Hi, we've got a new one. A supplier to machine builders wants a welding robot arm on a floor track that its customers can drop into their own cells for trailer chassis and long steel frames. They'd take about 150 a year. The arm has to carry 6 kg at the tool flange and reach 2,014 mm to the wrist centre, with waist, shoulder and elbow at 160°/s. The track should run at 40 m/min over at least 7.5 m and the torch should come back to ±0.1 mm. Fixtures are crowded, so the torch cable mustn't snag on the work.

Builders give us a strip of floor 13 m by 1 m, not counting the arm's own reach, and nothing of ours may stand beside it. All in, with a full wire drum, keep it under 3 t. The drum is the usual 250 kg one, 510 mm across and 760 mm high. They weld at 500 A, 70% duty, and supply three-phase 400 V, shielding gas and compressed air. The torch mounts they already own need a 62 mm spigot, eight M4 on a 56 mm circle and one 4 mm pin. Expect spatter and grinding dust. The stop circuit must be two-channel, to ISO 10218.

We need to build it for about 55,000 euros including the welding gear, with no more than 50,000 euros of patterns and tooling for the whole machine. Remember we're a fabrication and machining shop: the saw takes 6 m lengths, and we can't stand anything taller than 700 mm on end under a mill.

---

**What the brief asks of the structure**

1. **Reach and loads.** The links are 190 mm from waist to shoulder, 760 mm of upper arm, a 200 mm rise at the elbow and 1,045 mm of forearm: 190 + 760 + √(200² + 1,045²) = 2,014 mm. From estimated masses, holding the arm level takes (54 × 0.38 + 32 × 0.76 + 25 × 1.3 + 9 × 1.9) × 9.81 ≈ 930 N m at the shoulder. Reaching 160°/s in 0.4 s takes it to about 2,000 N m. With the arm out sideways, one guide block sees its 2 kN share of weight plus (2,000 + 120 × 9.81 × 0.19) / 0.53 = 4.2 kN, as the shoulder stands 0.19 m off the waist. I design for 7 kN.

**Keeping the floor clear**

2. **All the equipment rides on the carriage.** Cabinet, power source, cooler, drum and torch cleaner could stand at the end of the track. The energy chain would then carry 14 motor and encoder leads and two water hoses, and the wire would be pushed through more than 8 m of conduit. Riding along, they leave six lines in the chain: two supplies, work lead, safety lead, gas and air. The price is about 1,150 kg of moving mass and a carriage 2,270 mm long.

3. **A bed of box tube.** A solid bed plate, 640 × 40 mm, weighs 201 kg/m, or 2.27 t over 11.3 m. With the carriage that breaks the 3 t limit. Two 120 × 160 × 6 tubes on feet 1,240 mm apart sag 7,000 × 1,240³ / (48 × 210,000 × 11.8 × 10⁶) ≈ 0.1 mm under the worst block. The bed is in two segments, 4,640 and 6,660 mm. The longer one is butt-welded from two lengths because of the saw. Rails and rack bridge the splice.

4. **Rack and pinion.** A 40 mm ball screw over 9 m whips below 100 rpm, and with a 20 mm lead it would have to turn at 2,000. A 2 kW motor, a 10:1 gearbox and a 30-tooth pinion give 6.4 × 10 × 0.8 / 0.0318 = 1,610 N. Accelerating 1,150 kg at 1 m/s² takes 1,150 N, plus roughly 200 N of drag. The gearbox plate slides under the deck, so the pinion is set into the rack at assembly.

**Torque at each joint**

5. **Bought reducers, sized by the held load.** Rated torque is 80% of the motor's torque through its gearing, or the limit of the reducer or belt. Peak is 2.5 times that.

| Axis | Motor | Ratio | Rated | Needed |
|---|---|---|---|---|
| Waist | 2 kW | 119 | 612 N m | about 1,000 at peak (1,530 available) |
| Shoulder | 3 kW | 145 | 1,000 | 930 held |
| Elbow | 1.2 kW | 121 | 387 | about 230 held |
| Roll | 400 W | 52.8 | 54 | about 22 with the wrist bent |
| Bend | 200 W | 80 | 24 | 6 kg up to 0.37 m from the axis |
| Flange | 100 W | 46 | 10 | 6 kg up to 0.17 m off the axis |

6. **Iron near the waist, aluminium beyond the elbow.** Each kilogram in the forearm costs the shoulder 1.3 × 9.81 = 13 N m, and only 70 N m is spare. Iron is 2.7 times as dense as A356, so an iron forearm would overload the joint. Base, turret and upper arm have short levers and can be cheap, stiff iron.

**Getting cables through turning joints**

7. **Waist.** A coaxial motor would block the middle, so the motor stands beside a hollow reducer and the loom rises on the axis. Twisting only the straight 495 mm would give 165 / 0.495 = 333° per metre, close to the 360° that I specify for the leads. A loop hanging in the riser makes about 940 mm free between the clamps, and 175° per metre.

8. **Wrist.** Motors behind the elbow would need two more tubes inside the 52 mm roll shaft. At 5 mm a side each they leave 32 mm, and the torch cable is 36. So both wrist motors sit in the forearm, and belts in the two prongs drive the wrist. Bend has a flat strain wave unit. The flange is turned through mitre gears and a hollow gear, leaving a 42 mm way for the cable.

9. **Backlash that can be set.** An eccentric cup takes up to 0.29 mm out of the roll gears, which are cut with 0.24. An eccentric sleeve does the same for the flange, 0.19 against 0.16.

**Spatter, dust and stopping**

10. Sheet covers reach over the outer half of each rail, plates close the belt pockets, and a filter fan keeps the cabinet above room pressure. The stop circuit opens two contactors in series for the drives and two for the welder, and drops safe torque off, the brakes and the cleaner.

**Making it, 150 a year**

- Base, turret, upper arm, elbow housing and forearm: sand castings. Iron can't be pressure die cast, and dies for the two aluminium parts would not fit the tooling budget. The shapes carry draft and core openings. The forearm, about 840 mm long, can't stand on end under the mill, so two dowels locate it at its joint instead of a spigot.
- Bed, deck, riser, mast: sawn tube and laser-cut plate, welded. Seats are milled or ground afterwards, because welding moves them.
- Cabinet, track covers, trays, duct: mostly 2 mm sheet, laser-cut and folded, with no press tools.
- Shafts and gears: turned, with ground seats; the teeth are hobbed and hardened.
- Wrist body and cap: milled aluminium.
- Bought: motors, reducers, rails, rack, bearings, belts, chain and the welding gear, except the gas nozzle, which is turned from copper.

**Assembly and service**

1. Weld the bed segments; dowel, bolt, level and anchor them; fit rails, rack and trays.
2. Fit carriers and deck, set the pinion, then add riser, drum, welding set and cabinet.
3. Build turret, waist reducer and base upside down. Fit the sleeve, clamp the loom at both ends, then fit the waist motor.
4. Press the flange pin on the bench with the flange's back on the anvil, so that the wrist bearing takes none of the force. Then build the wrist into the forearm's fork.
5. Add shoulder, upper arm, elbow, roll unit and the finished forearm.
6. Set the arm on the riser, fit feeder, torch and hoses, and master the arm's axes at their gauge holes.

The waist motor lifts out with the loom still clamped, once the loom's slack is pushed off one corner of the motor's flange.

**Check against the brief**

- Payload 6 kg: not shown, as 930 of 1,000 N m at the shoulder rests on estimated masses; work out the real ones, then test.
- Reach: met, 2,014 mm.
- Joint speeds of 160°/s: met by gearing; the shoulder motor is fastest of the three at 3,870 of 4,500 rpm. Acceleration takes 17 N m there, to be checked on the motor's curve, then tested.
- Track speed of 40 m/min: met by gearing at 2,000 motor rpm.
- Travel: met, 8.51 m between the switch flags for 7.5 m asked.
- Floor: met, 11.74 × 0.90 m of 13 × 1 m with the cleaner overhanging at the end of travel and the cabinet door shut; the open door swings out past the strip, so ask the buyer for room.
- Mass: about 2.5 t of 3 t, estimated; to be weighed.
- Repeatability ±0.1 mm: to be tested, with the track as the likeliest weak link. First add up the rack's set play, the gearbox's 3 arcmin and the reducers' lost motion.
- Torch cable: met; it runs inside forearm and wrist. The sensor hose, the wire conduit, the welding lead and the water hoses run outside the arm; their sweep among the fixtures is still to be checked.
- Drum: met; its 510 mm fit a 524 mm pan on the deck.
- Torch mount pattern: met, with a 62 mm spigot, eight M4 on 56 mm and one 4 mm pin.
- 500 A at 70%: 95 mm² leads carry 418 A effective, 4.4 A/mm²; heating to be tested, and the power source's and torch's duty confirmed.
- 400 V, gas and air: met, all through the chain.
- Spatter and dust: to be tested; the rack and the inner half of each rail lie open, and scrapers for both have to be added.
- ISO 10218 stop: two-channel inputs and paired contactors; the performance level is to be worked out, then tested.
- Cost: not costed; quotes are needed against the 55,000 euros, and the 50,000 for patterns and tooling. Sand castings, folded sheet, tube weldments and bought reducers serve it.

Trade-offs I accept: with the sensor hose fitted, roll and flange together stay within one turn each way. The shoulder stops 15° early when it leans back over the cabinet; a safe axis limit must back up the controller there. The grease plugs have no shoulder and rely on thread sealant.

design.py (build123d, millimetres) builds the pieces and their assembly, and ends with product, the parts list, where each made piece names the folder of its shop programs. Its other words: bodies: what moves as one, the first standing still; joins: how the copies of a body hold; joints: a tree, each at 0 in the pose drawn; stops: copies that meet at the end of a range; couples: gears, screws, belts and cables; cables: drawn only; order: each copy with the way it comes from, and how far; show: about six seconds of the product at work; stands: false if it is held, hung or bolted down; mounted: what a wall, door or bench holds; yearly: how many are made in a year; spec: the ratings, loads, sizes and flows of such a product; drives: what moves each axis; tools: tool points with their payload; tolerances: datums, sizes and fits that matter, by piece. Part 1 of 7:

FILE: design.py
"""Rail-mounted seven-axis arc welding robot: a 6 kg hollow-wrist arm of 2,014 mm reach on a floor track."""

import math
from bisect import bisect
from collections import defaultdict
from contextlib import contextmanager
from functools import cache
from itertools import accumulate
from typing import NamedTuple

from build123d import *


X, Y, Z = Vector(1, 0, 0), Vector(0, 1, 0), Vector(0, 0, 1)
CUT = Mode.SUBTRACT

# ---------------------------------------------------------------- standard parts

# thread: pitch, clearance hole, head diameter, key
METRIC = {3: (0.5, 3.4, 5.5, 2.5), 4: (0.7, 4.5, 7, 3), 5: (0.8, 5.5, 8.5, 4), 6: (1, 6.6, 10, 5), 8: (1.25, 9, 13, 6),
          10: (1.5, 11, 16, 8), 12: (1.75, 13.5, 18, 10), 16: (2, 18, 24, 14), 20: (2.5, 22, 30, 17)}
BUTTON = {4: (7.6, 2.2, 2.5), 5: (9.5, 2.75, 3), 6: (10.5, 3.3, 4)}  # ISO 7380: head diameter, height, key
WASHERS = {4: (4.3, 9, 0.8), 6: (6.4, 12, 1.6), 8: (8.4, 16, 1.6), 10: (10.5, 20, 2)}  # ISO 7089: bore, outside, thickness
CLINCH = {4: (5.4, 7.9, 2)}  # self-clinching nuts: hole in the sheet, outside, height
KEYS = {8: (2, 0.8), 10: (3, 1.2), 14: (5, 2), 19: (6, 2.5), 22: (6, 2.5), 32: (10, 3), 70: (8, 3)}  # DIN 6885, by shaft: width, height over the shaft; the hollow 70 takes a small one
LEAD_IN = 0.5
FIT, WIDE_FIT = 0.02, 0.1  # play of a spigot or a keyed hub, and of the reducers' and the cartridge's large spigots
BEARING_GRIP, BOND = 0.01, 0.03  # a ground k5 seat over a bearing's bore; room for retaining compound round an outer ring
DOWEL_ZONE, REGISTER_ZONE = 0.02, 0.025  # position of the pin holes that locate forearm and torch, and of the torch mount's register
SHEET = 2
O_RING, O_RING_Z = 3, 8  # cord, and its groove's place on a reducer's spigot
PLUG, PLUG_L = 8, 8  # grease plugs
PRESS = 0.04  # what a pressed cap or tube is over its bore
ZERO_D, ZERO_DEPTH = 6, 5  # a reamed hole on each side of a joint; a two-pin gauge enters both at the axis' zero
BUSH_D, BUSH_H, OVERRUN = 28, 18, 3  # hard stops: the steel bushes of axes 1 and 3, and the degrees past the controller's limit


class Bolts(NamedTuple):
    """Like screws: where the heads bear, the way they face, thread, length, and what they pass before the thread."""
    points: list
    way: Vector
    m: int
    length: int
    grip: float
    kind: str = "ISO4762"


class Servo(NamedTuple):
    """AC servo motor with the standard face of its frame size."""
    frame: int
    spigot: int
    pcd: int
    m: int
    plate: int
    shaft: int
    nose: int
    stator: int
    brake: int
    encoder: int
    watts: int
    torque: float
    grams: int


class Cycloid(NamedTuple):
    """Cycloidal reducer with its own angular bearings; z runs from the motor's side to the output face."""
    flange: int
    body: int
    length: int
    seat: int
    thick: int
    output: int
    bore: int
    torque: int
    ratio: float
    grams: int


class Gear(NamedTuple):
    module: float
    teeth: int
    width: float


class Belt(NamedTuple):
    """Teeth of the belt, of the driven pulley and of the driving one."""
    teeth: int
    driven: int
    driver: int
    width: int


def spot(point, way=Z):
    """A place at point whose z runs along way."""
    return Plane(Vector(point), x_dir=Y if abs(Vector(way).X) > 0.99 else X - Vector(way) * Vector(way).X, z_dir=way).location


def ring(centre, way, pcd, count, start=None):
    """Points on a bolt circle."""
    start = 180 / count if start is None else start
    return [(spot(centre, way) * Rot(0, 0, start + 360 * k / count) * Pos(pcd / 2, 0)).position for k in range(count)]


def grid(xs, ys, zs):
    return [Vector(x, y, z) for x in xs for y in ys for z in zs]


def polar(radius, angle):
    return radius * math.cos(math.radians(angle)), radius * math.sin(math.radians(angle))


def sideways(radius, angle):
    """A step in the arm's plane, at that angle from x toward z."""
    x, z = polar(radius, angle)
    return Vector(x, 0, z)


def turned(corners, angle, about=(0, 0)):
    """Corners of an outline, turned round the origin and then moved to a point."""
    return [(*tuple(Vector(u, v).rotate(Axis.Z, angle) + Vector(*about))[:2], *r) for u, v, *r in corners]


SERVO_3000 = Servo(130, 110, 145, 8, 12, 22, 40, 115, 32, 30, 3000, 9.5, 11500)
SERVO_2000 = SERVO_3000._replace(stator=100, watts=2000, torque=6.4, grams=9500)
SERVO_1200 = Servo(80, 70, 90, 6, 8, 19, 35, 98, 30, 25, 1200, 4, 4200)
SERVO_400 = Servo(60, 50, 70, 5, 7, 14, 30, 70, 28, 22, 400, 1.27, 1700)
SERVO_200 = SERVO_400._replace(stator=55, watts=200, torque=0.64, grams=1300)
SERVO_100 = Servo(40, 30, 46, 3, 5, 8, 22, 55, 24, 18, 100, 0.32, 650)

# ---------------------------------------------------------------- axes and pose

BASE_Z = 575
SHOULDER_X, SHOULDER_Z = -190, 430
UPPER_ARM = 760
ELBOW_RISE = 200
FOREARM = 1045
FLANGE_X = -112
LEAN, LIFT = 4, 1.5
WAIST_RANGE, SHOULDER_RANGE, ELBOW_RANGE = (-165, 165), (-80, 135), (-81, 155)  # from the axes' zeros: upper arm upright, forearm square to it

FLOOR = Location()
BASE = Pos(0, 0, BASE_Z)
UPPER = BASE * Pos(SHOULDER_X, 0, SHOULDER_Z) * Rot(0, -LEAN, 0)
FORE = UPPER * Pos(0, 0, UPPER_ARM) * Rot(0, LIFT, 0) * Pos(0, 0, ELBOW_RISE)  # on axis 4, over axis 3
WRIST = FORE * Pos(-FOREARM, 0, 0)

# ---------------------------------------------------------------- track

SPLICE_X = 285
HALF = 3330  # the right segment's 6,660 beams are two lengths butt-welded, as the saw takes 6,000
LONG = 4640  # the left segment makes the bed up to 11 m
BED_ENDS = (SPLICE_X - LONG, SPLICE_X + 2 * HALF)
RUNS = [(SPLICE_X, -1, LONG), (SPLICE_X, 1, HALF), (BED_ENDS[1], -1, HALF)]  # where each length starts, its way, and how long it is
BEAM_W, BEAM_H, BEAM_WALL, BEAM_R = 120, 160, 6, 12
BEAM_Y, BEAM_Z = 260, 30
BED_IN, BED_OUT, BED_TOP = BEAM_Y - BEAM_W / 2, BEAM_Y + BEAM_W / 2, BEAM_Z + BEAM_H
FEET = range(230, LONG, 1240)  # from the start of a length
FEET_X = [x + way * foot for x, way, length in RUNS for foot in FEET if foot < length]
FOOT_L, FOOT_W, FOOT_T, ANCHOR_Y = 200, 860, 20, 385  # under the foot covers
TIE, TIE_WALL, TIE_R = 80, 6, 10
TIE_TOP = BEAM_Z + TIE
HOOD_L, HOOD_OUT, HOOD_FLAT, HOOD_KNEE, HOOD_TOP, HOOD_TAB, HOOD_SCREW_Z = 270, 130, 78, 118, 154, 24, 125
GUARD_LOW, GUARD_TOP, GUARD_IN, GUARD_SCREW_Z = 156, 290, 262, 170
GUARD_SCREWS = [330, 1220, 2110, 3000, 3480, 4490]
GUARD_SLOT = 10  # along the cover, under each head
LUG_T, LUG_W, LUG_H, LUG_Z, LUG_PITCH = 20, 56, 112, 98, 60
LUG_HOLE, SPLICE_PIN = LUG_W / 2 + 2, 16  # a dowel between each lug's bolts brings the segments back as they were ground
END_T, END_TOP, BUFFER_D, BUFFER_L, BUFFER_Y, BUFFER_Z = 15, 288, 50, 110, 212, 260
BUFFER_POST = 360  # under the left buffers; it keeps room for the chain's loop
SEAT_T, RAIL_SEAT_W, RACK_SEAT_W, RACK_SEAT_L, RACK_SEAT_Y = 12, 40, 30, 1500, 219
SEAT_TOP = BED_TOP + SEAT_T
RAIL_Y, RAIL_W, RAIL_H, RAIL_WAIST, RAIL_SINK = 265, 28, 26, 20.5, 12  # profile rail, size 30
RAIL_HOLES = range(25, LONG, 80)
LONG_RAIL = (LONG + HALF) / 2  # the middle rails bridge the splice, so that each butt joint lies on one ground weldment
RAILS = [(BED_ENDS[0], 1, LONG_RAIL), (SPLICE_X + HALF, -1, LONG_RAIL), RUNS[2]]
BLOCK_H, BLOCK_W, BLOCK_L, BLOCK_STEEL, BLOCK_GAP, BLOCK_PITCH = 45, 60, 97.4, 70, 6, 40
RACK_L, RACK_SIDE, RACK_LINE, RACK_HOLE_Y, RACK_PITCH, HELIX = 1000, 24, 202, 216, 20 / 3, 19.53  # module 2
RACK_HOLES, RACK_PINS, RACK_PIN, RACK_PIN_L = range(125, RACK_SEAT_L, 250), range(175, RACK_SEAT_L, 500), 6, 32
RACK_BACKLASH = 0.12  # half of it comes off the rack's teeth and half off the pinion's; the drive plate sets it closer
RACK_LAP = 250  # one rack reaches so far over the splice
RACKS_X = [SPLICE_X - RACK_LAP + RACK_L * k for k in range(-4, 6)]
SEAT_PINS = [(d - RACK_LAP) % RACK_SEAT_L for d in RACK_PINS]
RACK_SEATS_X = [SPLICE_X + RACK_SEAT_L * k for k in range(-3, 4)]
TRACK_PINION, OILER_WHEEL = Gear(RACK_PITCH / math.pi, 30, 22), Gear(RACK_PITCH / math.pi, 24, 18)
CHAIN_Y, CHAIN_W, CHAIN_H, CHAIN_LINK, CHAIN_BRACKET = 55, 130, 56, 91, 4
CHAIN_BEND = 135  # 7.5 diameters of its thickest line
CHAIN_MOVING_X, CHAIN_SPARE = -132, 210  # its moving end, and how far its loop still leads at the left buffers
CHAIN_SPLIT_Z = BED_TOP + 6  # the upper run is drawn as one piece that moves with the carriage
CHAIN_SAG = [(-1500, 238), (-1070, 252), (-690, 292), (-300, 368)]
TRAY_W, TRAY_H, TRAY_SCREW, TRAY_END, TRAY_NOTCH = CHAIN_W + 8, 85, 85, 20, 36  # its walls stand 26 over the lower run and guide the upper one
END_TIE_X = BED_ENDS[0] + 60
TRAYS_X, TROUGHS_X = [END_TIE_X, *sorted(FEET_X)[:5]], sorted(FEET_X)[4:]  # each reaches from tie to tie
TROUGH_Y, TROUGH_W, TROUGH_SCREW = -5, 260, 145
TIE_HOLES = [TROUGH_Y - TROUGH_SCREW, CHAIN_Y - TRAY_SCREW, CHAIN_Y + TRAY_SCREW]
CHAIN_Z = TIE_TOP + SHEET + CHAIN_H / 2 + 1
GLIDE_Z, GLIDE_TRAYS = CHAIN_Z + CHAIN_H / 2, 3  # beyond the fixed end the upper run glides on trays at the lower run's height
CHAIN_FIXED_X, CHAIN_SCREWS_Y = TRAYS_X[-1] - TRAY_END - 22, (CHAIN_Y - 40, CHAIN_Y + 40)
WELD_LEAD = 18  # welding and work lead: 95 mm2, for 500 A at 70% duty
SUPPLIES = {"air": (-50, 10), "mains": (-35, 14), "gas": (-18, 10), "welder": (8, 18), "work": (32, WELD_LEAD), "fence": (49, 7)}  # place across the chain, diameter

# ---------------------------------------------------------------- carriage

DECK_X0, DECK_X1, DECK_HALF, DECK_TOP, DECK_T = -185, 2085, 338, 340, 20
DECK_LOW = DECK_TOP - DECK_T
DECK_PAD = 1.5  # the seats of carriers, drive and riser are milled so deep once the skirts are welded on
PAD_LOW, PAD_TOP = DECK_LOW + DECK_PAD, DECK_TOP - DECK_PAD
SKIRT_T, SKIRT_H = 12, 125
APRON_OUT, APRON_DROP, APRON_HALF, APRON_END = 97, 42, 256, -20
BLOCKS_X = (-20, 910, 2030)
CARRIER_L, CARRIER_IN, CARRIER_POST, CARRIER_T = 100, 195, 36, 20
BLOCK_TOP = SEAT_TOP + BLOCK_H
TRAVEL = (BED_ENDS[0] + BUFFER_POST + BUFFER_L - BLOCKS_X[0] + CARRIER_L / 2, BED_ENDS[1] - BUFFER_L - BLOCKS_X[-1] - CARRIER_L / 2)
CHAIN_TURN_X = CHAIN_MOVING_X + TRAVEL[0] / 2 - CHAIN_SPARE  # the loop moves half as far as the carriage
DRIVE_X, DRIVE_Y = 505, RACK_LINE - TRACK_PINION.module * TRACK_PINION.teeth / 2  # behind the arm's base
DRIVE_PLATE_L, DRIVE_PLATE_W, DRIVE_PLATE_T, DRIVE_WINDOW = 230, 150, 15, 150
TRACK_BOX_L, TRACK_BOX_D, TRACK_BOX_NOSE, TRACK_BOX_SHAFT, TRACK_RATIO = 130, 110, 50, 32, 10
SHIELD_HALF, SHIELD_TAB, SHIELD_Y, SHIELD_GAP = 60, 28, (-58, 55), 4  # the pinion's guard, and its gap to the rack
OILER, OILER_STEM, OILER_Z = Vector(335, RACK_LINE - OILER_WHEEL.module * OILER_WHEEL.teeth / 2, DECK_TOP), 14, SEAT_TOP + 3
SWITCH, SWITCH_D, SWITCH_NOSE, BRACKET_T, BRACKET_W = Vector(400, -222, 234), 18, 20, 3, 36  # the track's limit and home switch
FLAG, FLAG_L, FLAG_LEAD = 20, 150, 30  # it sees a flag on the bed so far before each buffer
FLAGS_X = (SWITCH.X + TRAVEL[0] + FLAG_LEAD - FLAG_L, SWITCH.X + TRAVEL[1] - FLAG_LEAD)
RISER, RISER_WALL, RISER_R, RISER_T, RISER_TOP_W, RISER_FOOT_W = 250, 10, 20, 20, 400, 336
RISER_STOCK = 2  # foot and top are cut so much thicker, and faced flat and parallel once the riser is welded
RIGGER, RIGGER_WALL, RIGGER_R, RIGGER_Z, RIGGER_X, RIGGER_RISE, RIGGER_TILT = 80, 4, 8, 490, -555, 185, 28
STATION = Pos(RIGGER_X, 0, RIGGER_Z) * Rot(0, -RIGGER_TILT, 0) * Pos(0, 0, RIGGER_RISE)
STATION_L, STATION_W, STATION_T = 170, 130, 10
JUNCTION_L, JUNCTION_D, JUNCTION_H, JUNCTION_RIM = 375, 163, 212, 20
JUNCTION = Pos(DECK_X0, 3 - DECK_HALF, DECK_TOP)
DUCT_L, DUCT_D, DUCT_H, DUCT_TAB = 295, 235, 85, 22
DUCT = JUNCTION * Pos(JUNCTION_L + 1, 0, 0)
CAB_W, CAB_D, CAB_H, CAB_LEG, CAB_SKID, CAB_RIM, DOOR_D = 680, 400, 820, 60, 50, 25, 20
CAB_LIP, GASKET_W, GASKET_H = 13, 14, 7  # the rim's edge is folded out all round, and presses 2 into the door's seal
RIM_FLAT = CAB_RIM - 2 * SHEET
CABINET = Pos(610, DOOR_D - DECK_HALF, DECK_TOP + CAB_LEG)
LOCKS = [(85, 175), (85, 650)]
LOCK_SPINDLE, LOCK_SQUARE, CAM_L, CAM_W, CAM_T = 12, 7, 70, 20, 4  # the cams reach 10 behind the rim
HINGE_AT, HINGES_Z, HINGE_D, HINGE_L, HINGE_PIN, HINGE_LIFT = Vector(CAB_W + 8, 5.5), (110, CAB_H - 170), 12, 60, 7, 16
DOOR_SWING = 176.3  # there it meets the drum's pan
LAMP_AT, STOP_AT, HOOK_AT, ISOLATOR_AT, PENDANT_AT = (512, 762), (620, 762), (350, 555), (62, 718), (125, 725)
CAB_GLANDS, FAN_AT, INLET_Z, FAN = [(44, 112), (104, 112)], (200, 640), 140, 120
SIDE_PANEL, SIDE_OPENING = (180, 376, 20, 800), (222, 334, 60, 760)  # y0, y1, z0, z1
PANEL_W, PANEL_H, PANEL_T, PANEL_OFF = 600, 740, 4, 20
WELDER_L, WELDER_W, WELDER_H, COOLER_H = 640, 235, 480, 280
WELDER = Pos(645, 208, DECK_TOP)
DRUM_D, DRUM_H, CONE_H, PAN_H = 510, 760, 320, 112
PAN_W = DRUM_D + 14
DRUM = Pos(1745, -35, DECK_TOP)
MAST_D, MAST_WALL, MAST_H, MAST_FOOT, MAST_FOOT_T = 60, 4, 1970, 130, 12
MAST = Pos(1400, 245, DECK_TOP)
JIB, JIB_WALL, JIB_R, JIB_L, JIB_TAIL, JIB_TURN, JIB_HOOK, JIB_GAP = 40, 3, 5, 500, 28, -62, 428, 28
JIB_BOSS_D, BALANCER_TURN, BALANCER_STUD = 25, 37, JIB_WALL + 13
JIB_AT = MAST * Pos(0, 0, MAST_FOOT_T + MAST_H + JIB_GAP + JIB / 2) * Rot(0, 0, JIB_TURN)

CARRIER_BOLTS = Bolts(grid([x + d for x in BLOCKS_X for d in (-30, 30)], [s * (CARRIER_IN + CARRIER_POST / 2) for s in (-1, 1)], [DECK_TOP - 11]), Z, 10, 25, DECK_T - DECK_PAD - 11)
BLOCK_BOLTS = Bolts(grid([x + d * BLOCK_PITCH / 2 for x in BLOCKS_X for d in (-1, 1)], [s * RAIL_Y + d * BLOCK_PITCH / 2 for s in (-1, 1) for d in (-1, 1)], [BLOCK_TOP + CARRIER_T]), Z, 8, 28, CARRIER_T)
DRIVE_PLATE_BOLTS = Bolts(grid([DRIVE_X - 96, DRIVE_X + 96], [DRIVE_Y - 50, DRIVE_Y + 50], [DECK_TOP + WASHERS[10][2]]), Z, 10, 35, DECK_T - DECK_PAD + WASHERS[10][2])
TRACK_BOX_BOLTS = Bolts(ring((DRIVE_X, DRIVE_Y, PAD_LOW - DRIVE_PLATE_T), Z, 130, 4), -Z, 8, 28, DRIVE_PLATE_T)
SHIELD_BOLTS = Bolts(grid([DRIVE_X + s * (SHIELD_HALF + SHIELD_TAB / 2 + 1) for s in (-1, 1)], [DRIVE_Y], [PAD_LOW - DRIVE_PLATE_T - SHEET]), -Z, 6, 10, SHEET, "ISO7380")
RISER_BOLTS = Bolts(grid([-90, 90], [-147, 147], [PAD_TOP + RISER_T]), Z, 12, 40, RISER_T)
BASE_BOLTS = Bolts(grid([-160, 160], [-160, 160], [BASE_Z + 30]), Z, 16, 50, 30)  # base face: four holes of 18 on a 320 square
BASE_PINS = grid([-170], [-132, 132], [BASE_Z])  # base face: two 12 H7 pin holes
DOG_D, DOG_H = 18, 32
DOG_BOLTS = Bolts(grid([-62, 52], [-189], [BASE_Z + DOG_H]), Z, 10, 50, DOG_H)
STATION_BOLTS = Bolts([(STATION * Pos(x, y, 0)).position for x in (-68, 68) for y in (-50, 50)], -Plane(STATION).z_dir, 6, 20, STATION_T)
APRON_BOLTS = Bolts(grid([DECK_X0 - SHEET], [-230, -50], [DECK_TOP - 10]), -X, 5, 12, SHEET, "ISO7380")
JUNCTION_BOLTS = Bolts([(JUNCTION * Pos(x, JUNCTION_D / 2, SHEET)).position for x in (50, JUNCTION_L - 50)], Z, 6, 12, SHEET)
LID_BOLTS = Bolts([(JUNCTION * Pos(x, 0, z)).position for x in (JUNCTION_RIM + 8, JUNCTION_L - JUNCTION_RIM - 8) for z in (30, JUNCTION_H - 30)], -Y, 4, 8, SHEET, "ISO7380")
DUCT_BOLTS = Bolts([(DUCT * Pos(x, DUCT_D + DUCT_TAB / 2 + 2, SHEET)).position for x in (40, DUCT_L - 40)], Z, 6, 12, SHEET)
SKID_BOLTS = Bolts([(CABINET * Pos(x, y, 3 - CAB_LEG)).position for x in (CAB_SKID / 2 + 3, CAB_W - CAB_SKID / 2 - 3) for y in (60, CAB_D - 60)], Z, 8, 16, 3)
SIDE_PANEL_BOLTS = Bolts(grid([-SHEET], [203, 353], [45, *range(200, 800, 192)]), -X, 4, 8, SHEET, "ISO7380")  # in the cabinet's frame
TIE_BOLTS = Bolts([Vector(0, y + 70 * k, z) for y, z in ((53, 218), (18, 176)) for k in (0, 1)], -X, 4, 8, SHEET, "ISO7380")  # the tie mounts over the glands, in the same frame
COOLER_BOLTS = Bolts([(WELDER * Pos(x, y, 5)).position for x in (-12, WELDER_L + 12) for y in (-90, 90)], Z, 8, 20, 5)
STACK_BOLTS = [Bolts(grid([x + s * 4], [-80, 80], [COOLER_H - 28]), X * s, 8, 16, 4) for s, x in ((-1, 0), (1, WELDER_L))]  # in the cooler's frame
PAN_BOLTS = Bolts([(DRUM * Pos(x, y, SHEET)).position for x in (-225, 225) for y in (-225, 225)], Z, 6, 12, SHEET)
MAST_BOLTS = Bolts([(MAST * Pos(x, y, MAST_FOOT_T)).position for x in (-47, 47) for y in (-47, 47)], Z, 10, 30, MAST_FOOT_T)
OILER_BOLTS = Bolts([OILER + Vector(0, y, 6) for y in (-42, 42)], Z, 6, 20, 6)
OILER_END_BOLTS = Bolts([Vector(OILER.X, OILER.Y, OILER_Z - 0.1 - WASHERS[8][2])], -Z, 8, 12, WASHERS[8][2])  # with its washer it keeps the felt pinion on
SWITCH_BOLTS = Bolts(grid([SWITCH.X - 65, SWITCH.X - 45], [SWITCH.Y], [DECK_LOW - BRACKET_T]), -Z, 6, 16, BRACKET_T)
CHAIN_BOLTS = Bolts(grid([CHAIN_MOVING_X - 20], CHAIN_SCREWS_Y, [DECK_TOP + CHAIN_BRACKET]), Z, 6, 16, CHAIN_BRACKET)
CHAIN_END_BOLTS = Bolts(grid([TRAYS_X[-1] - TRAY_END], CHAIN_SCREWS_Y, [TIE_TOP + SHEET + CHAIN_BRACKET]), Z, 6, 12, SHEET + CHAIN_BRACKET)
RELIEF_AT = Pos(TRAYS_X[-1] + TRAY_END + 22, CHAIN_Y, TIE_TOP)
RELIEF_BOLTS = Bolts(grid([TRAYS_X[-1] + TRAY_END], CHAIN_SCREWS_Y, [TIE_TOP + 8]), Z, 6, 16, 8)

# ---------------------------------------------------------------- base and axis 1, in the base's frame

RIM_D, RIM_Z, RIM_WALL = 350, 160, 12
BASE_FOOT = [(192, 105, 20), (192, 192, 34), (105, 192, 20), (85, 180, 20), (-85, 180, 20), (-105, 192, 20), (-192, 192, 34), (-192, 105, 20),
             (-192, -105, 20), (-192, -192, 34), (-105, -192, 20), (-85, -180, 20), (85, -180, 20), (105, -192, 20), (192, -192, 34), (192, -105, 20)]
BASE_FOOT_T = 20
BASE_LUG = [(140, -72, 72, 8, 92, 2.6, 8), (175, -60, 60, 8, 78, 2.8, 8), (205, -46, 46, 8, 60, 3.2, 8), (253, -34, 34, 8, 52, 3.5, 8)]
SNOUT_X, SNOUT_W, SNOUT_H, SNOUT_WALL = 345, 224, 128, 14
BASE_ROOM_D, BASE_WEB = 300, (70, 99)
BASE_CEILING = BASE_WEB[0] + 6
REDUCER_1 = Cycloid(250, 200, 72, 22, 20, 164, 71, 980, 36.75, 19500)
REDUCER_1_AT = spot((0, 0, 95 + REDUCER_1.length), -Z)
WAIST_SEAT = REDUCER_1_AT.position.Z - REDUCER_1.seat
CENTRE_GEAR, WAIST_PINION = Gear(2, 78, 18), Gear(2, 24, 20)
GEAR_Z, GEAR_ROOM_D, GEAR_ROOM_Z = 171, 172, 195
PINION_WAY_D, PINION_WAY_Z = 54, GEAR_Z - 3  # the waist pinion's pocket; its floor closes the grease room over two of the reducer's screw holes
MOTOR_1_TURN, MOTOR_1_Z, MOTOR_1_PAD = 45, 220, 172
MOTOR_1_XY = polar(CENTRE_GEAR.module * (CENTRE_GEAR.teeth + WAIST_PINION.teeth) / 2, MOTOR_1_TURN)
MOTOR_1 = Pos(*MOTOR_1_XY, MOTOR_1_Z) * Rot(0, 0, MOTOR_1_TURN + 90) * Rot(180, 0, 0)
TURRET_FLOOR = 223
SLEEVE_D, SLEEVE_BORE, SLEEVE_FLANGE, SLEEVE_T = 56, 50, 92, 5
SLEEVE_SEAL = (SLEEVE_D, 72, 8)
SLEEVE_TIP_D, SLEEVE_TIP_L = 52, 6  # its tapered end enters against the seal's lip, which faces the grease
PLUG_PLATE_T, SOCKET_Z = 5, 42
SOCKETS = {"Gas socket": (-76, 22), "Power socket": (-31, 40), "Harness socket": (22, 34), "Encoder socket": (68, 28)}  # y, hole; no plug fits another's socket
WAIST_STOP_R, WAIST_STOP_Z = 146, 164  # a bush under the turret meets a lug in the base's well
WAIST_LUG = (133, RIM_D / 2 - 6, WAIST_STOP_R * math.sin(math.radians(180 - WAIST_RANGE[1] - OVERRUN)) - BUSH_D / 2)  # inner and outer radius, half its width
LOOM_D, LOOM_INNER, LOOM_LAY, CORE_D, ENCODER_LEAD = 28, 7.5, -50, 3.4, 4.5  # the arm's loom, the radius and turn of its inner layer, a single core, an encoder's lead
LOOP_R, LOOP_Z, LOOP_TURN = 60, -135, 45  # it hangs in a loop toward a corner of the riser, and rises from there on axis 1
LOOM_DOWN = (-9, 80)  # where it comes down again past the turret's clamp
LOOM_CLAMP_L, LOOM_CLAMP_W, LOOM_CLAMP_H, LOOM_CLAMP_BORE, LOOM_CLAMP_PITCH, LOOM_CLAMP_SINK = 71, 30, 58, 32, 52, 12  # DIN 3015-1, group 5
LOOM_WRAP_D = LOOM_CLAMP_BORE + 1
BASE_CLAMP_X, TURRET_CLAMP_Z = 118, 375
BASE_CLAMP = Plane((BASE_CLAMP_X, 0, BASE_CEILING - LOOM_CLAMP_H / 2), x_dir=Z, z_dir=X).location  # the loom runs along a clamp's z, and its seat lies toward x
TURRET_CLAMP = Pos(0, 0, TURRET_CLAMP_Z) * Rot(0, 0, MOTOR_1_TURN + 180)
LOOM_BRACKET_T, LOOM_BRACKET_W, LOOM_BRACKET_TOE = 6, 72, 72

PLUGS_1 = [Vector(*polar(66, a), TURRET_FLOOR) for a in (-40, 140)]
CARRIER_1_BOLTS = Bolts(ring((0, 0, BASE_WEB[0]), -Z, 126, 8), -Z, 12, 45, 25)
CASE_1_BOLTS = Bolts(ring((0, 0, WAIST_SEAT - REDUCER_1.thick), -Z, 228, 12, 0), -Z, 10, 35, REDUCER_1.thick)
WAIST_STOP_BOLTS = Bolts([Vector(WAIST_STOP_R, 0, WAIST_STOP_Z - BUSH_H)], -Z, 10, 40, BUSH_H)
SLEEVE_BOLTS = Bolts(ring((0, 0, BASE_WEB[0] - SLEEVE_T), -Z, 78, 4), -Z, 5, 14, SLEEVE_T)
LOOM_CLAMP_BOLTS = Bolts(grid([LOOM_CLAMP_SINK - LOOM_CLAMP_H / 2], [-LOOM_CLAMP_PITCH / 2, LOOM_CLAMP_PITCH / 2], [0]), -X, 6, 55, LOOM_CLAMP_H - LOOM_CLAMP_SINK)  # in a clamp's frame
LOOM_BRACKET_BOLTS = Bolts(grid([54], [-12, 12], [TURRET_FLOOR + LOOM_BRACKET_T - TURRET_CLAMP_Z]), Z, 6, 16, LOOM_BRACKET_T)  # in the frame of the turret's clamp
PLUG_PLATE_BOLTS = Bolts(grid([SNOUT_X + PLUG_PLATE_T], [-102, 102], [22, SNOUT_H - 22]), X, 4, 12, PLUG_PLATE_T)

# ---------------------------------------------------------------- turret and axis 2

# height, x0, x1, y0, y1, fullness, parting
TURRET = [(162, -175, 175, -175, 175, 2, 0), (188, -177, 174, -170, 175, 2.02, 0), (226, -198, 169, -156, 172, 2.15, 0), (280, -240, 138, -130, 128, 2.5, 0),
          (330, -274, 108, -104, 106, 2.8, 0), (380, -296, 72, -72, 103, 3, 0), (430, -304, 36, -37, 101, 3, 0)]
TURRET_WALL, TURRET_BOSS = 11, 258
TURRET_CREST = [(190, 312), (52, 328, 60), (-28, 362, 80), (-84, 424), (-84, 470), (190, 470)]
TURRET_PADS = [(-68, 232, 44, 58), (8, 232, 52, 58)]  # x, z, width, height of the pads on its near side
SHOULDER = Vector(SHOULDER_X, 0, SHOULDER_Z)
BARREL_R, BARREL_Y = 120, (-40, 110)
TEARDROP, TEARDROP_TIP = 101, (-160, 318, 46)
LIFTING_EYE, RECESS_HOLE = Vector(40, -78, 334), Vector(-150, -12, 312)  # the hole is for the motor's cables
MOTOR_2_Y, MOTOR_2_WALL, MOTOR_2_PAD = 55, 15, 170
MOTOR_2 = spot(SHOULDER + Y * MOTOR_2_Y, Y) * Rot(0, 0, 90)
REDUCER_2 = Cycloid(189, 160, 80, 38, 16, 130, 38, 1000, 145, 13900)
REDUCER_2_Y = BARREL_Y[1] - REDUCER_2.seat
PLUGS_2 = grid([SHOULDER_X], [MOTOR_2_Y], [SHOULDER_Z - 73, SHOULDER_Z + 73])
CASE_2_BOLTS = Bolts(ring(SHOULDER + Y * (BARREL_Y[1] + REDUCER_2.thick), Y, 175, 16), Y, 8, 30, REDUCER_2.thick)

# ---------------------------------------------------------------- upper arm and axis 3, in the upper arm's frame

ARM_PARTING, ARM_WALL = 135, 8
SHANK = [(30, -110, 110, 115, 184, 4.5, ARM_PARTING), (90, -100, 100, 114, 185, 4.5, ARM_PARTING), (140, -86, 86, 111, 184, 4.5, ARM_PARTING),
         (215, -71, 71, 100, 180, 4.5, ARM_PARTING), (340, -61, 61, 93, 176, 4.5, ARM_PARTING), (490, -58, 58, 93, 172, 4.5, ARM_PARTING),
         (610, -65, 65, 93, 168, 4.5, ARM_PARTING), (690, -79, 79, 93, 162, 4.5, ARM_PARTING), (745, -88, 88, 93, 155, 4.5, ARM_PARTING)]
SHANK_HOLLOW = (140, 648)
LOW_HUB, TOP_HUB = (120, 112, 190), (95, 64, 160)  # radius, near face, far face
ARM_EYES, ARM_EYE, ARM_WINDOWS, ARM_WINDOW = (235, 595), 46, (185, 610), 44
ARM_RELIEF = [(-46, 18, 5), (46, 18, 5), (0, 62, 6)]
ARM_BUSHES_Y = (184.5, 170)  # on the windows
STOP_LUG_Z, STOP_LUG_X, STOP_LUG_H, STOP_PAD_T = 132, 102, 46, 12
SHOULDER_STOPS = (SHOULDER_RANGE[0] - 2 * OVERRUN, SHOULDER_RANGE[1] + 2 * OVERRUN)  # there a pad meets a lug on the turret's far side
TURRET_LUG_L, TURRET_LUG_Y = 60, 155
ELBOW_STOP_R, ELBOW_STOP_TURN, ELBOW_LUG_W, ELBOW_LUG_Y = 114, 162, 28, 68  # a bush on the elbow housing meets two lugs at the top hub
REDUCER_3 = Cycloid(159, 133, 66, 32, 14, 104, 34, 412, 121, 6300)
ELBOW_Y = (-55, 62)
REDUCER_3_Y = ELBOW_Y[1] - REDUCER_3.seat
ARM_DRAINS = [Vector(s * r, LOW_HUB[2], z) for s in (-1, 1) for r, z in ((87, 0), (73, UPPER_ARM))]  # they also hold it on the machine
SADDLE_AT, SADDLE_WAYS = Vector(0, 178, 400), (21, 58)  # for the hoses on the far side
SADDLE_BOLTS = Bolts([SADDLE_AT + Vector(x, 6, 0) for x in (-38, 38)], Y, 5, 14, 6)
OUTPUT_2_BOLTS = Bolts(ring((0, REDUCER_2_Y + REDUCER_2.length + 20, 0), Y, 96, 8), Y, 12, 40, 20)
OUTPUT_3_BOLTS = Bolts(ring((0, REDUCER_3_Y + REDUCER_3.length + 20, UPPER_ARM), Y, 76, 8), Y, 10, 35, 20)
STOP_PAD_BOLTS = [Bolts(grid([s * (STOP_LUG_X + 5)], [ARM_PARTING + 12], [STOP_LUG_Z - 11, STOP_LUG_Z + 11]), X * s, 5, 14, 5) for s in (-1, 1)]

# ---------------------------------------------------------------- elbow and axis 4, in the forearm's frame

ELBOW = Vector(0, 0, -ELBOW_RISE)
ELBOW_R, ELBOW_CUP = 98, 84
ELBOW_NECK = [(-245, -84, 20, -50, 56, 3.5, 0), (-185, -128, 15, -51, 57, 3.5, 0), (-125, -166, -20, -52, 57, 3.5, 0), (-75, -184, -58, -52, 56, 3.5, 0), (-30, -188, -66, -50, 54, 3.5, 0)]
ELBOW_NOTCH = [(-62, -132), (-40, -175, 20), (110, -205), (110, -95), (-40, -95)]  # the cup's wall is cut back over the motor
MOTOR_3_Y, MOTOR_3_WALL, MOTOR_3_PAD = 15, 13, 116
MOTOR_3 = spot(ELBOW + Y * MOTOR_3_Y, Y) * Rot(0, 0, 180)
ROLL_D, ROLL_FRONT, ROLL_BACK, ROLL_ROOM, ROLL_ROOM_X = 180, -194, -44, 146, -124
ROLL_GEAR, ROLL_PINION, ROLL_BOX_RATIO, ROLL_GEAR_X = Gear(1.5, 88, 18), Gear(1.5, 20, 20), 12, -158
MOTOR_4_TURN, BULGE_R, BULGE_X = 213, 46, (-182, ROLL_BACK)
MOTOR_4_YZ = polar(ROLL_GEAR.module * (ROLL_GEAR.teeth + ROLL_PINION.teeth) / 2, MOTOR_4_TURN)
BACK_FACE = (-124, 66, -98, 66, 11)  # what is milled flat behind axis 4: y0, y1, z0, z1, corner
ECCENTRIC, CUP_SWING, CUP_SLOT, CUP_PCD = 0.7, 35, 5, 80  # turning the cup takes up to 0.29 of backlash out of axis 4, which is cut with 0.24
CUP_YZ = Vector(*MOTOR_4_YZ) + Vector(*polar(ECCENTRIC, MOTOR_4_TURN + 90))
CUP_D, CUP_BORE, CUP_FLANGE, CUP_T, CUP_FLOOR = 70, 62, 90, 8, -126
ROLL_BOX_X, ROLL_BOX_L, ROLL_BOX_SPIGOT = CUP_FLOOR + CUP_T, 98, 40
CARTRIDGE_X = -246
ROLL_BEARING, ROLL_BEARINGS_X = (70, 100, 16), (-232, -206)  # 71914 pair, back to back
ROLL_SEAL, ROLL_TAIL_SEAL = (90, 110, 12), (65, 80, 8)
ROLL_FLANGE_D, ROLL_FLANGE_T, ROLL_BORE, ROLL_TAIL_X, ROLL_NUT_D, ROLL_NUT_T = 148, 12, 52, -42, 92, 12
ROLL_FLANGE_X = CARTRIDGE_X - 1 - ROLL_FLANGE_T
CARTRIDGE_LIP = ROLL_FLANGE_X + 1
BELL_PINS = ring((ROLL_FLANGE_X, 0, 0), X, 104, 2, 0)  # they locate the forearm, as the mill can't stand it up to cut a spigot
ROLL_KEY_X, ROLL_KEY_L = -166, 32
POST_X, POST_Z, POST, POST_FOOT, BAR_Z, BAR_X, BAR_W, BAR_T = -150, 87, 25, (64, 48, 6), 166, (-682, -94), 40, 12  # the forearm's covers roll through under the bar
CLAMPS_X, HOSE_D, HOSE_RISE = (-658, -118), 32, 38
FEEDER_PAD_X, FEEDER_PAD_Z, SHELF_T, SHELF_L, SHELF_W, INSULATOR_T = 118, -150, 6, 190, 110, 12
FEEDER_X, FEEDER_Y, FEEDER_Z = (112, 325), (-80, 60), (-100, 62)
FEEDER_PORT, FEEDER_GAS = Vector(FEEDER_X[0] - 14, 35, 35), Vector(FEEDER_X[0] - 10, 38, -50)  # the supplies enter at its front, clear of the upper arm's sweep
COLLAR_D, COLLAR_T, COLLAR_HOLE = 18, 3, 10.5  # insulating bushes keep the feeder's screws off the shelf
ELBOW_STOP = ELBOW + sideways(ELBOW_STOP_R, ELBOW_STOP_TURN) + Y * ELBOW_Y[1]

PLUGS_3 = grid([0], [MOTOR_3_Y], [-ELBOW_RISE - 50, -ELBOW_RISE + 50])
CASE_3_BOLTS = Bolts(ring(ELBOW + Y * (ELBOW_Y[1] + REDUCER_3.thick), Y, 147, 16), Y, 6, 25, REDUCER_3.thick)
CARTRIDGE_BOLTS = Bolts(ring((CARTRIDGE_X + 8, 0, 0), -X, 164, 8, 0), -X, 6, 55, ROLL_FRONT - CARTRIDGE_X - 8)
CUP_BOLTS = Bolts(ring((BULGE_X[1] + CUP_T + WASHERS[4][2], CUP_YZ.X, CUP_YZ.Y), X, CUP_PCD, 4, 0), X, 4, 16, CUP_T + WASHERS[4][2])
ROLL_BOX_BOLTS = Bolts(ring((CUP_FLOOR, *MOTOR_4_YZ), -X, 52, 4), -X, 5, 16, CUP_T)
POST_BOLTS = Bolts(grid([POST_X - 23, POST_X + 23], [-15, 15], [POST_Z + POST_FOOT[2]]), Z, 5, 14, POST_FOOT[2])
CLAMP_BOLTS = Bolts(grid([x + d for x in CLAMPS_X for d in (-12, 12)], [-12], [BAR_Z]), -Z, 5, 22, BAR_T)
SHELF_BOLTS = Bolts(grid([FEEDER_PAD_X + SHELF_T], [-20, 20], [FEEDER_PAD_Z - 22, FEEDER_PAD_Z]), X, 8, 20, SHELF_T)
FEEDER_GRIP = INSULATOR_T + SHELF_T + COLLAR_T + WASHERS[6][2]
FEEDER_BOLTS = Bolts(grid([175, 285], [-36, 36], [FEEDER_Z[0] - FEEDER_GRIP]), -Z, 6, 35, FEEDER_GRIP)
ELBOW_STOP_BOLTS = Bolts([ELBOW_STOP + Y * BUSH_H], Y, 10, 40, BUSH_H)

# ---------------------------------------------------------------- forearm, axes 5 and 6

BELL = [(ROLL_FLANGE_X, 90), (-272, 90, 30), (-335, 69, 200), (-395, 50, 120), (-455, 48, 80), (-530, 54)]  # x, radius, blend
BELL_ROOM = [(-240, 30), (-285, 30), (-292, 48, 6), (-340, 48, 30), (-395, 38, 60), (-450, 30, 40), (-540, 30)]
TUNNEL_D, TUNNEL_X, TUNNEL_DIP = 56, -520, 12
PRONG = [(-1104, 0, 60), (-1075, -56, 16), (-1015, -52, 60), (-930, -19, 300), (-824, 1, 600), (-650, 12, 120), (-612, 0, 60), (-571, -35, 80), (-527, -56, 25),
         (-494, -46, 14), (-492, -8, 40), (-520, 43, 150), (-585, 114, 16), (-841, 84, 600), (-1018, 52, 100), (-1078, 53, 16)]
FAR_PRONG = [(-1094, 0, 45), (-1073, -45, 16), (-1015, -42, 60), (-930, -19, 300), (-824, 1, 600), (-650, 15, 120), (-612, 13, 60), (-580, 6, 80), (-535, -2, 25),
             (-503, 2, 10), (-503, 22, 20), (-522, 45, 100), (-585, 112, 16), (-841, 84, 600), (-1018, 46, 100), (-1073, 45, 16)]
PRONGS = {-1: PRONG, 1: FAR_PRONG}
HUMP, HUMP_HALF = [(-600, 20, 10), (-470, 20, 10), (-492, 98, 25), (-600, 108, 10)], 55
NEAR, FAR = (-52, -59, -90), (66, 72, 104)  # each prong's inner face, pocket floor and outer face
FORK_X, PRONG_WALL, POCKET_R, COVER_T, COVER_BEVEL, COVER_BOSS = -800, 7, 5.5, 6, 2, 6
COVER_SCREWS = {-1: [(-1073, 44), (-1068, -47), (-832, 76), (-765, 13), (-588, 103), (-618, 12), (-505, -41)],
                1: [(-1066, 36), (-1066, -36), (-832, 76), (-765, 13), (-588, 102), (-636, 22), (-513, 11)]}
WINDOWS = [(-786, -744, 20, 80), (-724, -646, 25, 89), (-634, -572, 42, 93)]  # x0, x1, z0, z1
LEAD_ROOM, LEAD_ROOM_HALF = [(-660, 28, 8), (-556, 28, 8), (-546, 38, 8), (-487, 38, 6), (-501, 90, 18), (-660, 90, 8)], 43  # for the wrist motors' leads
BEND = Vector(-FOREARM, 0, 0)
BELT_PITCH, BELT_TILT, BELT_SLOT = 5, 9, (-1.5, 4)  # T5; the motor plates' slots run along the belts, which pass every boss by 4 or more
BELT_5, BELT_6 = Belt(170, 24, 24, 10), Belt(207, 36, 18, 16)  # at axis 6's peak, 190 N of pull on eight teeth that bear 240 at full speed
PULLEY_HUB, PULLEY_PLAY, PULLEY_RIM = 6, 1.5, 1
MOTOR_PLATE_T = 5
WAVE_FLANGE, WAVE_SPIGOT, WAVE_OUTPUT, WAVE_SEAT, WAVE_T, WAVE_SHAFT, WAVE_RATIO = 90, 70, 54, 15, 10, 8, 80  # flat unit, size 20
WAVE_Y = NEAR[1] + WAVE_SEAT
HEAD_H, HEAD_X, CHEEK_R, CHEEK_Y, WAY_Y, WAY_X = 86, (-80, -62), 36, (WAVE_Y - 2, FAR[0] - 2), (-26, 22), -46
CAP_X, CAP_BORE = -106, 71
CAP_GAP = 0.2  # the cap stands off the wrist body, so that its screws clamp the bearing's outer ring; sealant fills the gap
CAP_BACK = HEAD_X[0] - CAP_GAP
TOOL_GEAR, TOOL_PINION, TOOL_GEAR_X, TOOL_BOX_RATIO, TOOL_BOX_L = Gear(1, 69, 9), Gear(1, 15, 9), -76, 5, 44
SIDE_Y = TOOL_GEAR.module * (TOOL_GEAR.teeth + TOOL_PINION.teeth) / 2
MITRE, MITRE_BACK, MITRE_HUB = Gear(1.25, 20, 6), 20, 18  # back: from the apex to the hub's end; 520 N on a tooth and 1,160 MPa on its flank at the peak
MITRE_PIN, MITRE_PIN_Z, SHIM_T, PULLEY_KEY_L = 3, MITRE_BACK - 3, 1, 18
SIDE_SLEEVE_D, SIDE_SLEEVE_X, SIDE_COLLAR, SIDE_ECCENTRIC = 28, (-66, -MITRE_BACK - SHIM_T), (30, 2), 0.3  # turning it takes up to 0.19 of backlash out of axis 6, which is cut with 0.16
TOMMY_X, TOMMY_D, TOMMY_HOLES, TOMMY_WINDOW = -54, 3, range(-60, 61, 30), 18  # a pin turns the sleeve through a window in the wrist's far side, with the gears in mesh
SMALL_BEARING, PILOT_BEARING = (10, 22, 6), (8, 16, 5)  # they bear 1,270 and 700 N at rest, and get 760 and 330 at the peak
CHEEK_BEARING, TOOL_BEARING, TOOL_BEARING_X, TOOL_SEAL = (30, 42, 7), (60, 76, 8), -85, (65, 75, 6)
PILOT_Y = WAY_Y[1] + 2  # the mitre shaft runs on through the apex, so that its gear lies between its two bearings

PILOT_CLOSURE = 0.02  # the inner bearing's seat closes so much as its cap is pressed in
GUIDE_SEAL, GUIDE_D, GUIDE_BORE, GUIDE_X = (45, 52, 4), 51, 42, (-73, -56)  # the flange's inner seal runs on a fixed tube round the torch cable
MITRE_ROOM, TRUNNION_D, TRUNNION_FLANGE, TRUNNION_T = (37, 39), 44, 61, 4
TOOL_BORE, TOOL_SPIGOT, TOOL_SPIGOT_H, TOOL_PCD, TOOL_GEAR_SEAT, SHRINK_FIT = 50, 62, 6, 56, 56, 0.08  # hollow flange: eight M4 on 56, one 4 H7 pin hole

BELL_BOLTS = Bolts(ring((ROLL_FLANGE_X - 16, 0, 0), -X, 132, 8), -X, 8, 25, 16)
COVER_BOLTS = [Bolts([Vector(x, y + s * COVER_T, z) for x, z in COVER_SCREWS[s]], Y * s, 4, 14, COVER_T, "ISO7380") for s, y in ((-1, NEAR[2]), (1, FAR[2]))]
PLATE_GRIP = MOTOR_PLATE_T + WASHERS[4][2]
PLATE_5_BOLTS = Bolts(grid([-734, -640], [NEAR[1] - PLATE_GRIP], [40, 74]), -Y, 4, 12, PLATE_GRIP)
PLATE_6_BOLTS = Bolts([Vector(x, FAR[1] + PLATE_GRIP, z) for x, z in ((-640, 54), (-640, 82), (-562, 51), (-562, 61))], Y, 4, 12, PLATE_GRIP)
WAVE_BOLTS = Bolts(ring(BEND + Y * (NEAR[1] - WAVE_T), -Y, 82, 12), -Y, 3, 16, WAVE_T)
TRUNNION_BOLTS = Bolts(ring(BEND + Y * (FAR[1] + TRUNNION_T), Y, 53, 4), Y, 3, 10, TRUNNION_T)
CHEEK_BOLTS = Bolts(ring((0, WAVE_Y + 12, 0), Y, 27, 6), Y, 5, 20, 12)  # these and the following: in the wrist's frame
CAP_BOLTS = Bolts(grid([CAP_X + 6], [CHEEK_Y[0] + 10, CHEEK_Y[1] - 10], [-33, 33]), -X, 5, 30, HEAD_X[0] - CAP_X - 6)

# ---------------------------------------------------------------- torch, in the wrist's frame

MOUNT_D, MOUNT_X, MOUNT_BORE = 90, (CAP_X - 1, -127), 42
YOKE_T, YOKE_W, YOKE_TOP = 10, 60, 80
ARM_PLATE_X, ARM_PLATE_T = (-290, -115), 8
SENSOR_X, SENSOR_W, SENSOR_H = (-315, -192), 70, 52
SHOCK_D, SHOCK_X = 78, (MOUNT_X[1] - YOKE_T, -197)
GRIP_X, NUT_X, NUT_D, NUT_M, NUT_PITCH, NOSE_L = -277, -317, 50, 36, 1.5, 30
NECK_D, NECK_BORE, NECK_START, NECK_RUN, NECK_R, NECK_BEND, NECK_END = 22, 10, -257, 340, 70, 38, 68
NECK_COLLAR, NECK_KEY, NECK_SEAL = (30, 5), (4, 8, 14), (1.5, 1.2)  # the nut draws the collar onto the body's nose; the key's width, length and reach; the seal, free and fitted
WATER_D, WATER_R, NECK_RINGS = 3, 8, (-28, -38)  # the water runs out to a ring under the nozzle's thread, and back
NOZZLE_D, NOZZLE_L, NOZZLE_LAP, NOZZLE_PITCH = 27, 66, 20, 1.5  # it is screwed on the neck, down to the tip holder's collar
TIP_M, TIP_PITCH, TIP_THREAD, TIP_COLLAR, TIP_ROOM = 12, 1, 16, 7, 14  # the tip holder's thread, collar and gas room
NECK_TIP = Pos(NECK_START - NECK_RUN, 0, -NECK_R) * Rot(0, -NECK_BEND, 0) * Pos(-NECK_END, 0, NECK_R) * Rot(0, -90, 0)

MOUNT_BOLTS = Bolts(ring((FLANGE_X - 10, 0, 0), -X, TOOL_PCD, 8), -X, 4, 16, 10)
SHOCK_BOLTS = Bolts(ring((SHOCK_X[0] - 8, 0, 0), -X, 76, 4), -X, 5, 25, 8 + YOKE_T)
ARM_PLATE_BOLTS = Bolts(grid([MOUNT_X[1] - YOKE_T / 2], [-18, 18], [YOKE_TOP + ARM_PLATE_T]), Z, 5, 20, ARM_PLATE_T)
SENSOR_BOLTS = Bolts(grid([-275, -232], [-18, 18], [YOKE_TOP]), -Z, 5, 16, ARM_PLATE_T)

# by piece: each hole's mouth, and the way that it opens
ROLL_ZERO = Vector(0, *polar(1, 22.5))
ZERO_HOLES = {"Base": [(Vector(0, RIM_D / 2, RIM_Z - 12), Y)],
              "Turret": [(Vector(0, RIM_D / 2, RIM_Z + 15), Y), (SHOULDER + Vector(BARREL_R - 2.5, BARREL_Y[1] - 12, 0), X)],
              "Upper arm": [(Vector(LOW_HUB[0], ARM_PARTING, 0), X), (Vector(0, TOP_HUB[1] + 12, UPPER_ARM) + sideways(TOP_HUB[0] - 1.5, 30), sideways(1, 30))],
              "Elbow housing": [(ELBOW + Y * (ELBOW_Y[1] - 10) + sideways(ELBOW_R - 1.5, 30), sideways(1, 30))],
              "Roll cartridge": [(X * (CARTRIDGE_X + 6) + ROLL_ZERO * (ROLL_D / 2), ROLL_ZERO)],
              "Forearm": [(X * (ROLL_FLANGE_X - 6) + ROLL_ZERO * BELL[0][1], ROLL_ZERO), (BEND + Vector(0, FAR[1] + 12, -44), -Z)],
              "Wrist body": [(Vector(0, SIDE_Y, -CHEEK_R), -Z)],
              "Wrist cap": [(Vector(CAP_X + 13, 0, -HEAD_H / 2), -Z)],
              "Torch mount": [(Vector(FLANGE_X - 5, 0, -MOUNT_D / 2), -Z)]}


# ---------------------------------------------------------------- lofted bodies

def slice_of(x, y0, y1, z0, z1, n, mid, slope, side):
    """The outline across X at x: y0 to y1 wide at height mid, z0 to z1 high. n: 2 an ellipse, 3 full, 6 nearly square; (above, below) if they differ. Both halves lean in from mid by slope, the draft."""
    y, half, edges = (y0 + y1) / 2, (y1 - y0) / 2, []
    for high, power in zip((z1 - mid, z0 - mid), n if isinstance(n, tuple) else (n, n)):
        if abs(high) < 1e-6:
            edges.append(Edge.make_line((x, y1, mid), (x, y0, mid)))
            continue
        lean = min(slope * abs(high), 0.6 * half)
        turns = [k * math.pi / 400 for k in range(401)]
        rise = [abs(math.sin(t)) ** (2 / power) if 0 < k < 400 else 0 for k, t in enumerate(turns)]
        fine = [Vector(x, y + (half - lean * r) * math.copysign(abs(math.cos(t)) ** (2 / power), math.cos(t)), mid + high * r) for t, r in zip(turns, rise)]
        run = [0, *accumulate((b - a).length for a, b in zip(fine, fine[1:]))]
        spots = [(bisect(run, s := run[-1] * k / 12) - 1, s) for k in range(1, 12)]
        points = [fine[0], *(fine[i] + (fine[i + 1] - fine[i]) * ((s - run[i]) / (run[i + 1] - run[i])) for i, s in spots), fine[-1]]
        ways = [Vector(0, -lean, way * high).normalized() * (run[-1] / 12) for way in (1, -1)]
        edges.append(Edge.make_spline(points, ways, parameters=list(range(13)), scale=False))
    return Wire([edges[side < 0], Edge.make_line((x, y0, mid), (x, y1, mid))] if side else edges)


def rounded(s, depth, how):
    """Rows that close the end s over depth: a "dome", a barrel about "y" or "z" (which narrows at its tip, for draft), or "flat" with an edge of that radius."""
    x, y0, y1, z0, z1, n, mid = s
    y, out = (y0 + y1) / 2, []
    for f in (0.12, 0.2, 0.3, 0.4, 0.5, 0.6, 0.7, 0.8, 0.87, 0.93, 0.97, 0.99, 1):
        fy, fz = {"dome": (f, f), "y": (1, f), "z": (f, 1 - (1 - f) ** 4 * 1.3), "flat": (1, 1)}[how]
        edge = abs(depth) * (1 - f) * (how == "flat")
        out.append((x + depth * (1 - math.sqrt(1 - f * f)), y + (y0 - y) * fy + edge, y + (y1 - y) * fy - edge, mid + (z0 - mid) * fz + edge, mid + (z1 - mid) * fz - edge, n, mid))
    return out


def even(rows):
    """Rows at even steps, on curves that pass through the given ones and never overshoot them: a loft through uneven sections bulges."""
    flat = [(*r[:5], *(r[5] if isinstance(r[5], tuple) else (r[5], r[5])), r[6]) for r in rows]
    steps = [math.hypot(b[0] - a[0], max(abs(v - u) for u, v in zip(a[1:5], b[1:5]))) for a, b in zip(flat, flat[1:])]
    rates = [[(v - u) / h for u, v in zip(a, b)] for a, b, h in zip(flat, flat[1:], steps)]
    slopes = [rates[0], *([2 * p * q / (p + q) if p * q > 0 else 0 for p, q in zip(a, b)] for a, b in zip(rates, rates[1:])), rates[-1]]
    out, count = [], min(max(round(sum(steps) / 15), 20), 40)
    for i in range(count):
        s, k = i * sum(steps) / (count - 1), 0
        while k < len(steps) - 1 and s > steps[k]:
            s, k = s - steps[k], k + 1
        t, h = s / steps[k], steps[k]
        r = [(1 + 2 * t) * (1 - t) ** 2 * a + t * (1 - t) ** 2 * h * p + t * t * (3 - 2 * t) * b + t * t * (t - 1) * h * q for a, b, p, q in zip(flat[k], flat[k + 1], slopes[k], slopes[k + 1])]
        out.append((*r[:5], (r[5], r[6]), r[7]))
    return out


def laid(rows, wall, start, end, past):
    rows = [(*r[:5], r[5] if len(r) > 5 else 2.5, r[6] if len(r) > 6 else (r[3] + r[4]) / 2) for r in rows]
    if wall:
        slope = lambda k, i: (rows[min(k + 1, len(rows) - 1)][i] - rows[max(k - 1, 0)][i]) / (rows[min(k + 1, len(rows) - 1)][0] - rows[max(k - 1, 0)][0])
        rows = [(r[0], *(r[i] + wall * math.hypot(1, slope(k, i)) * (1 if i % 2 else -1) for i in range(1, 5)), *r[5:]) for k, r in enumerate(rows)]
    for way, how in ((1, start), (-1, end)):
        first, rest = (rows[0], rows[1:]) if way > 0 else (rows[-1], rows[-2::-1])
        first = (first[0] + way * (wall if how else -past * bool(wall)), *first[1:])
        rows = ((rounded(first, way * max(how[0] - wall, 1), how[1]) if how else [first]) + rest)[::way]
    return even(rows)


def body(rows, wall=0.0, start=None, end=None, side=0, past=1.0, draft=1.5, at=Plane.XY):
    """A smooth solid along X through rows (x, y0, y1, z0, z1, n, mid); n and mid may be left off; mid = z0 (a flat bottom) is for solid bodies with square or dome ends only.
    start, end: (depth, "dome", "y", "z" or "flat") closes that end inside the first or last x, round or with an edge radius, and the next row lies further in than depth; None cuts it square and leaves it open.
    With wall: the room inside, which runs past an open end. side: 1 or -1 gives only what lies above or below mid; a room then reaches 1 past it, so that a half shell is the one less the other. at: where X, Y and Z lie."""
    rows = [(*r[:6], r[6] - side * bool(wall)) for r in laid(rows, wall, start, end, past)]
    near = [(rows[max(k - 1, 0)], rows[min(k + 1, len(rows) - 1)]) for k in range(len(rows))]
    steep = [min(math.hypot(1, max(abs(b[1] - a[1]), abs(b[2] - a[2])) / (b[0] - a[0])), 4) for a, b in near]
    return Solid.make_loft([at * slice_of(*r, math.tan(math.radians(draft)) * s, side) for r, s in zip(rows, steep)])


UPRIGHT = Plane((0, 0, 0), x_dir=Z, z_dir=Y)  # rows rise along z, and the mould parts along y
SIDE = Plane.XZ  # outlines in x and z; it faces the near side
END = Plane.YZ  # outlines in y and z
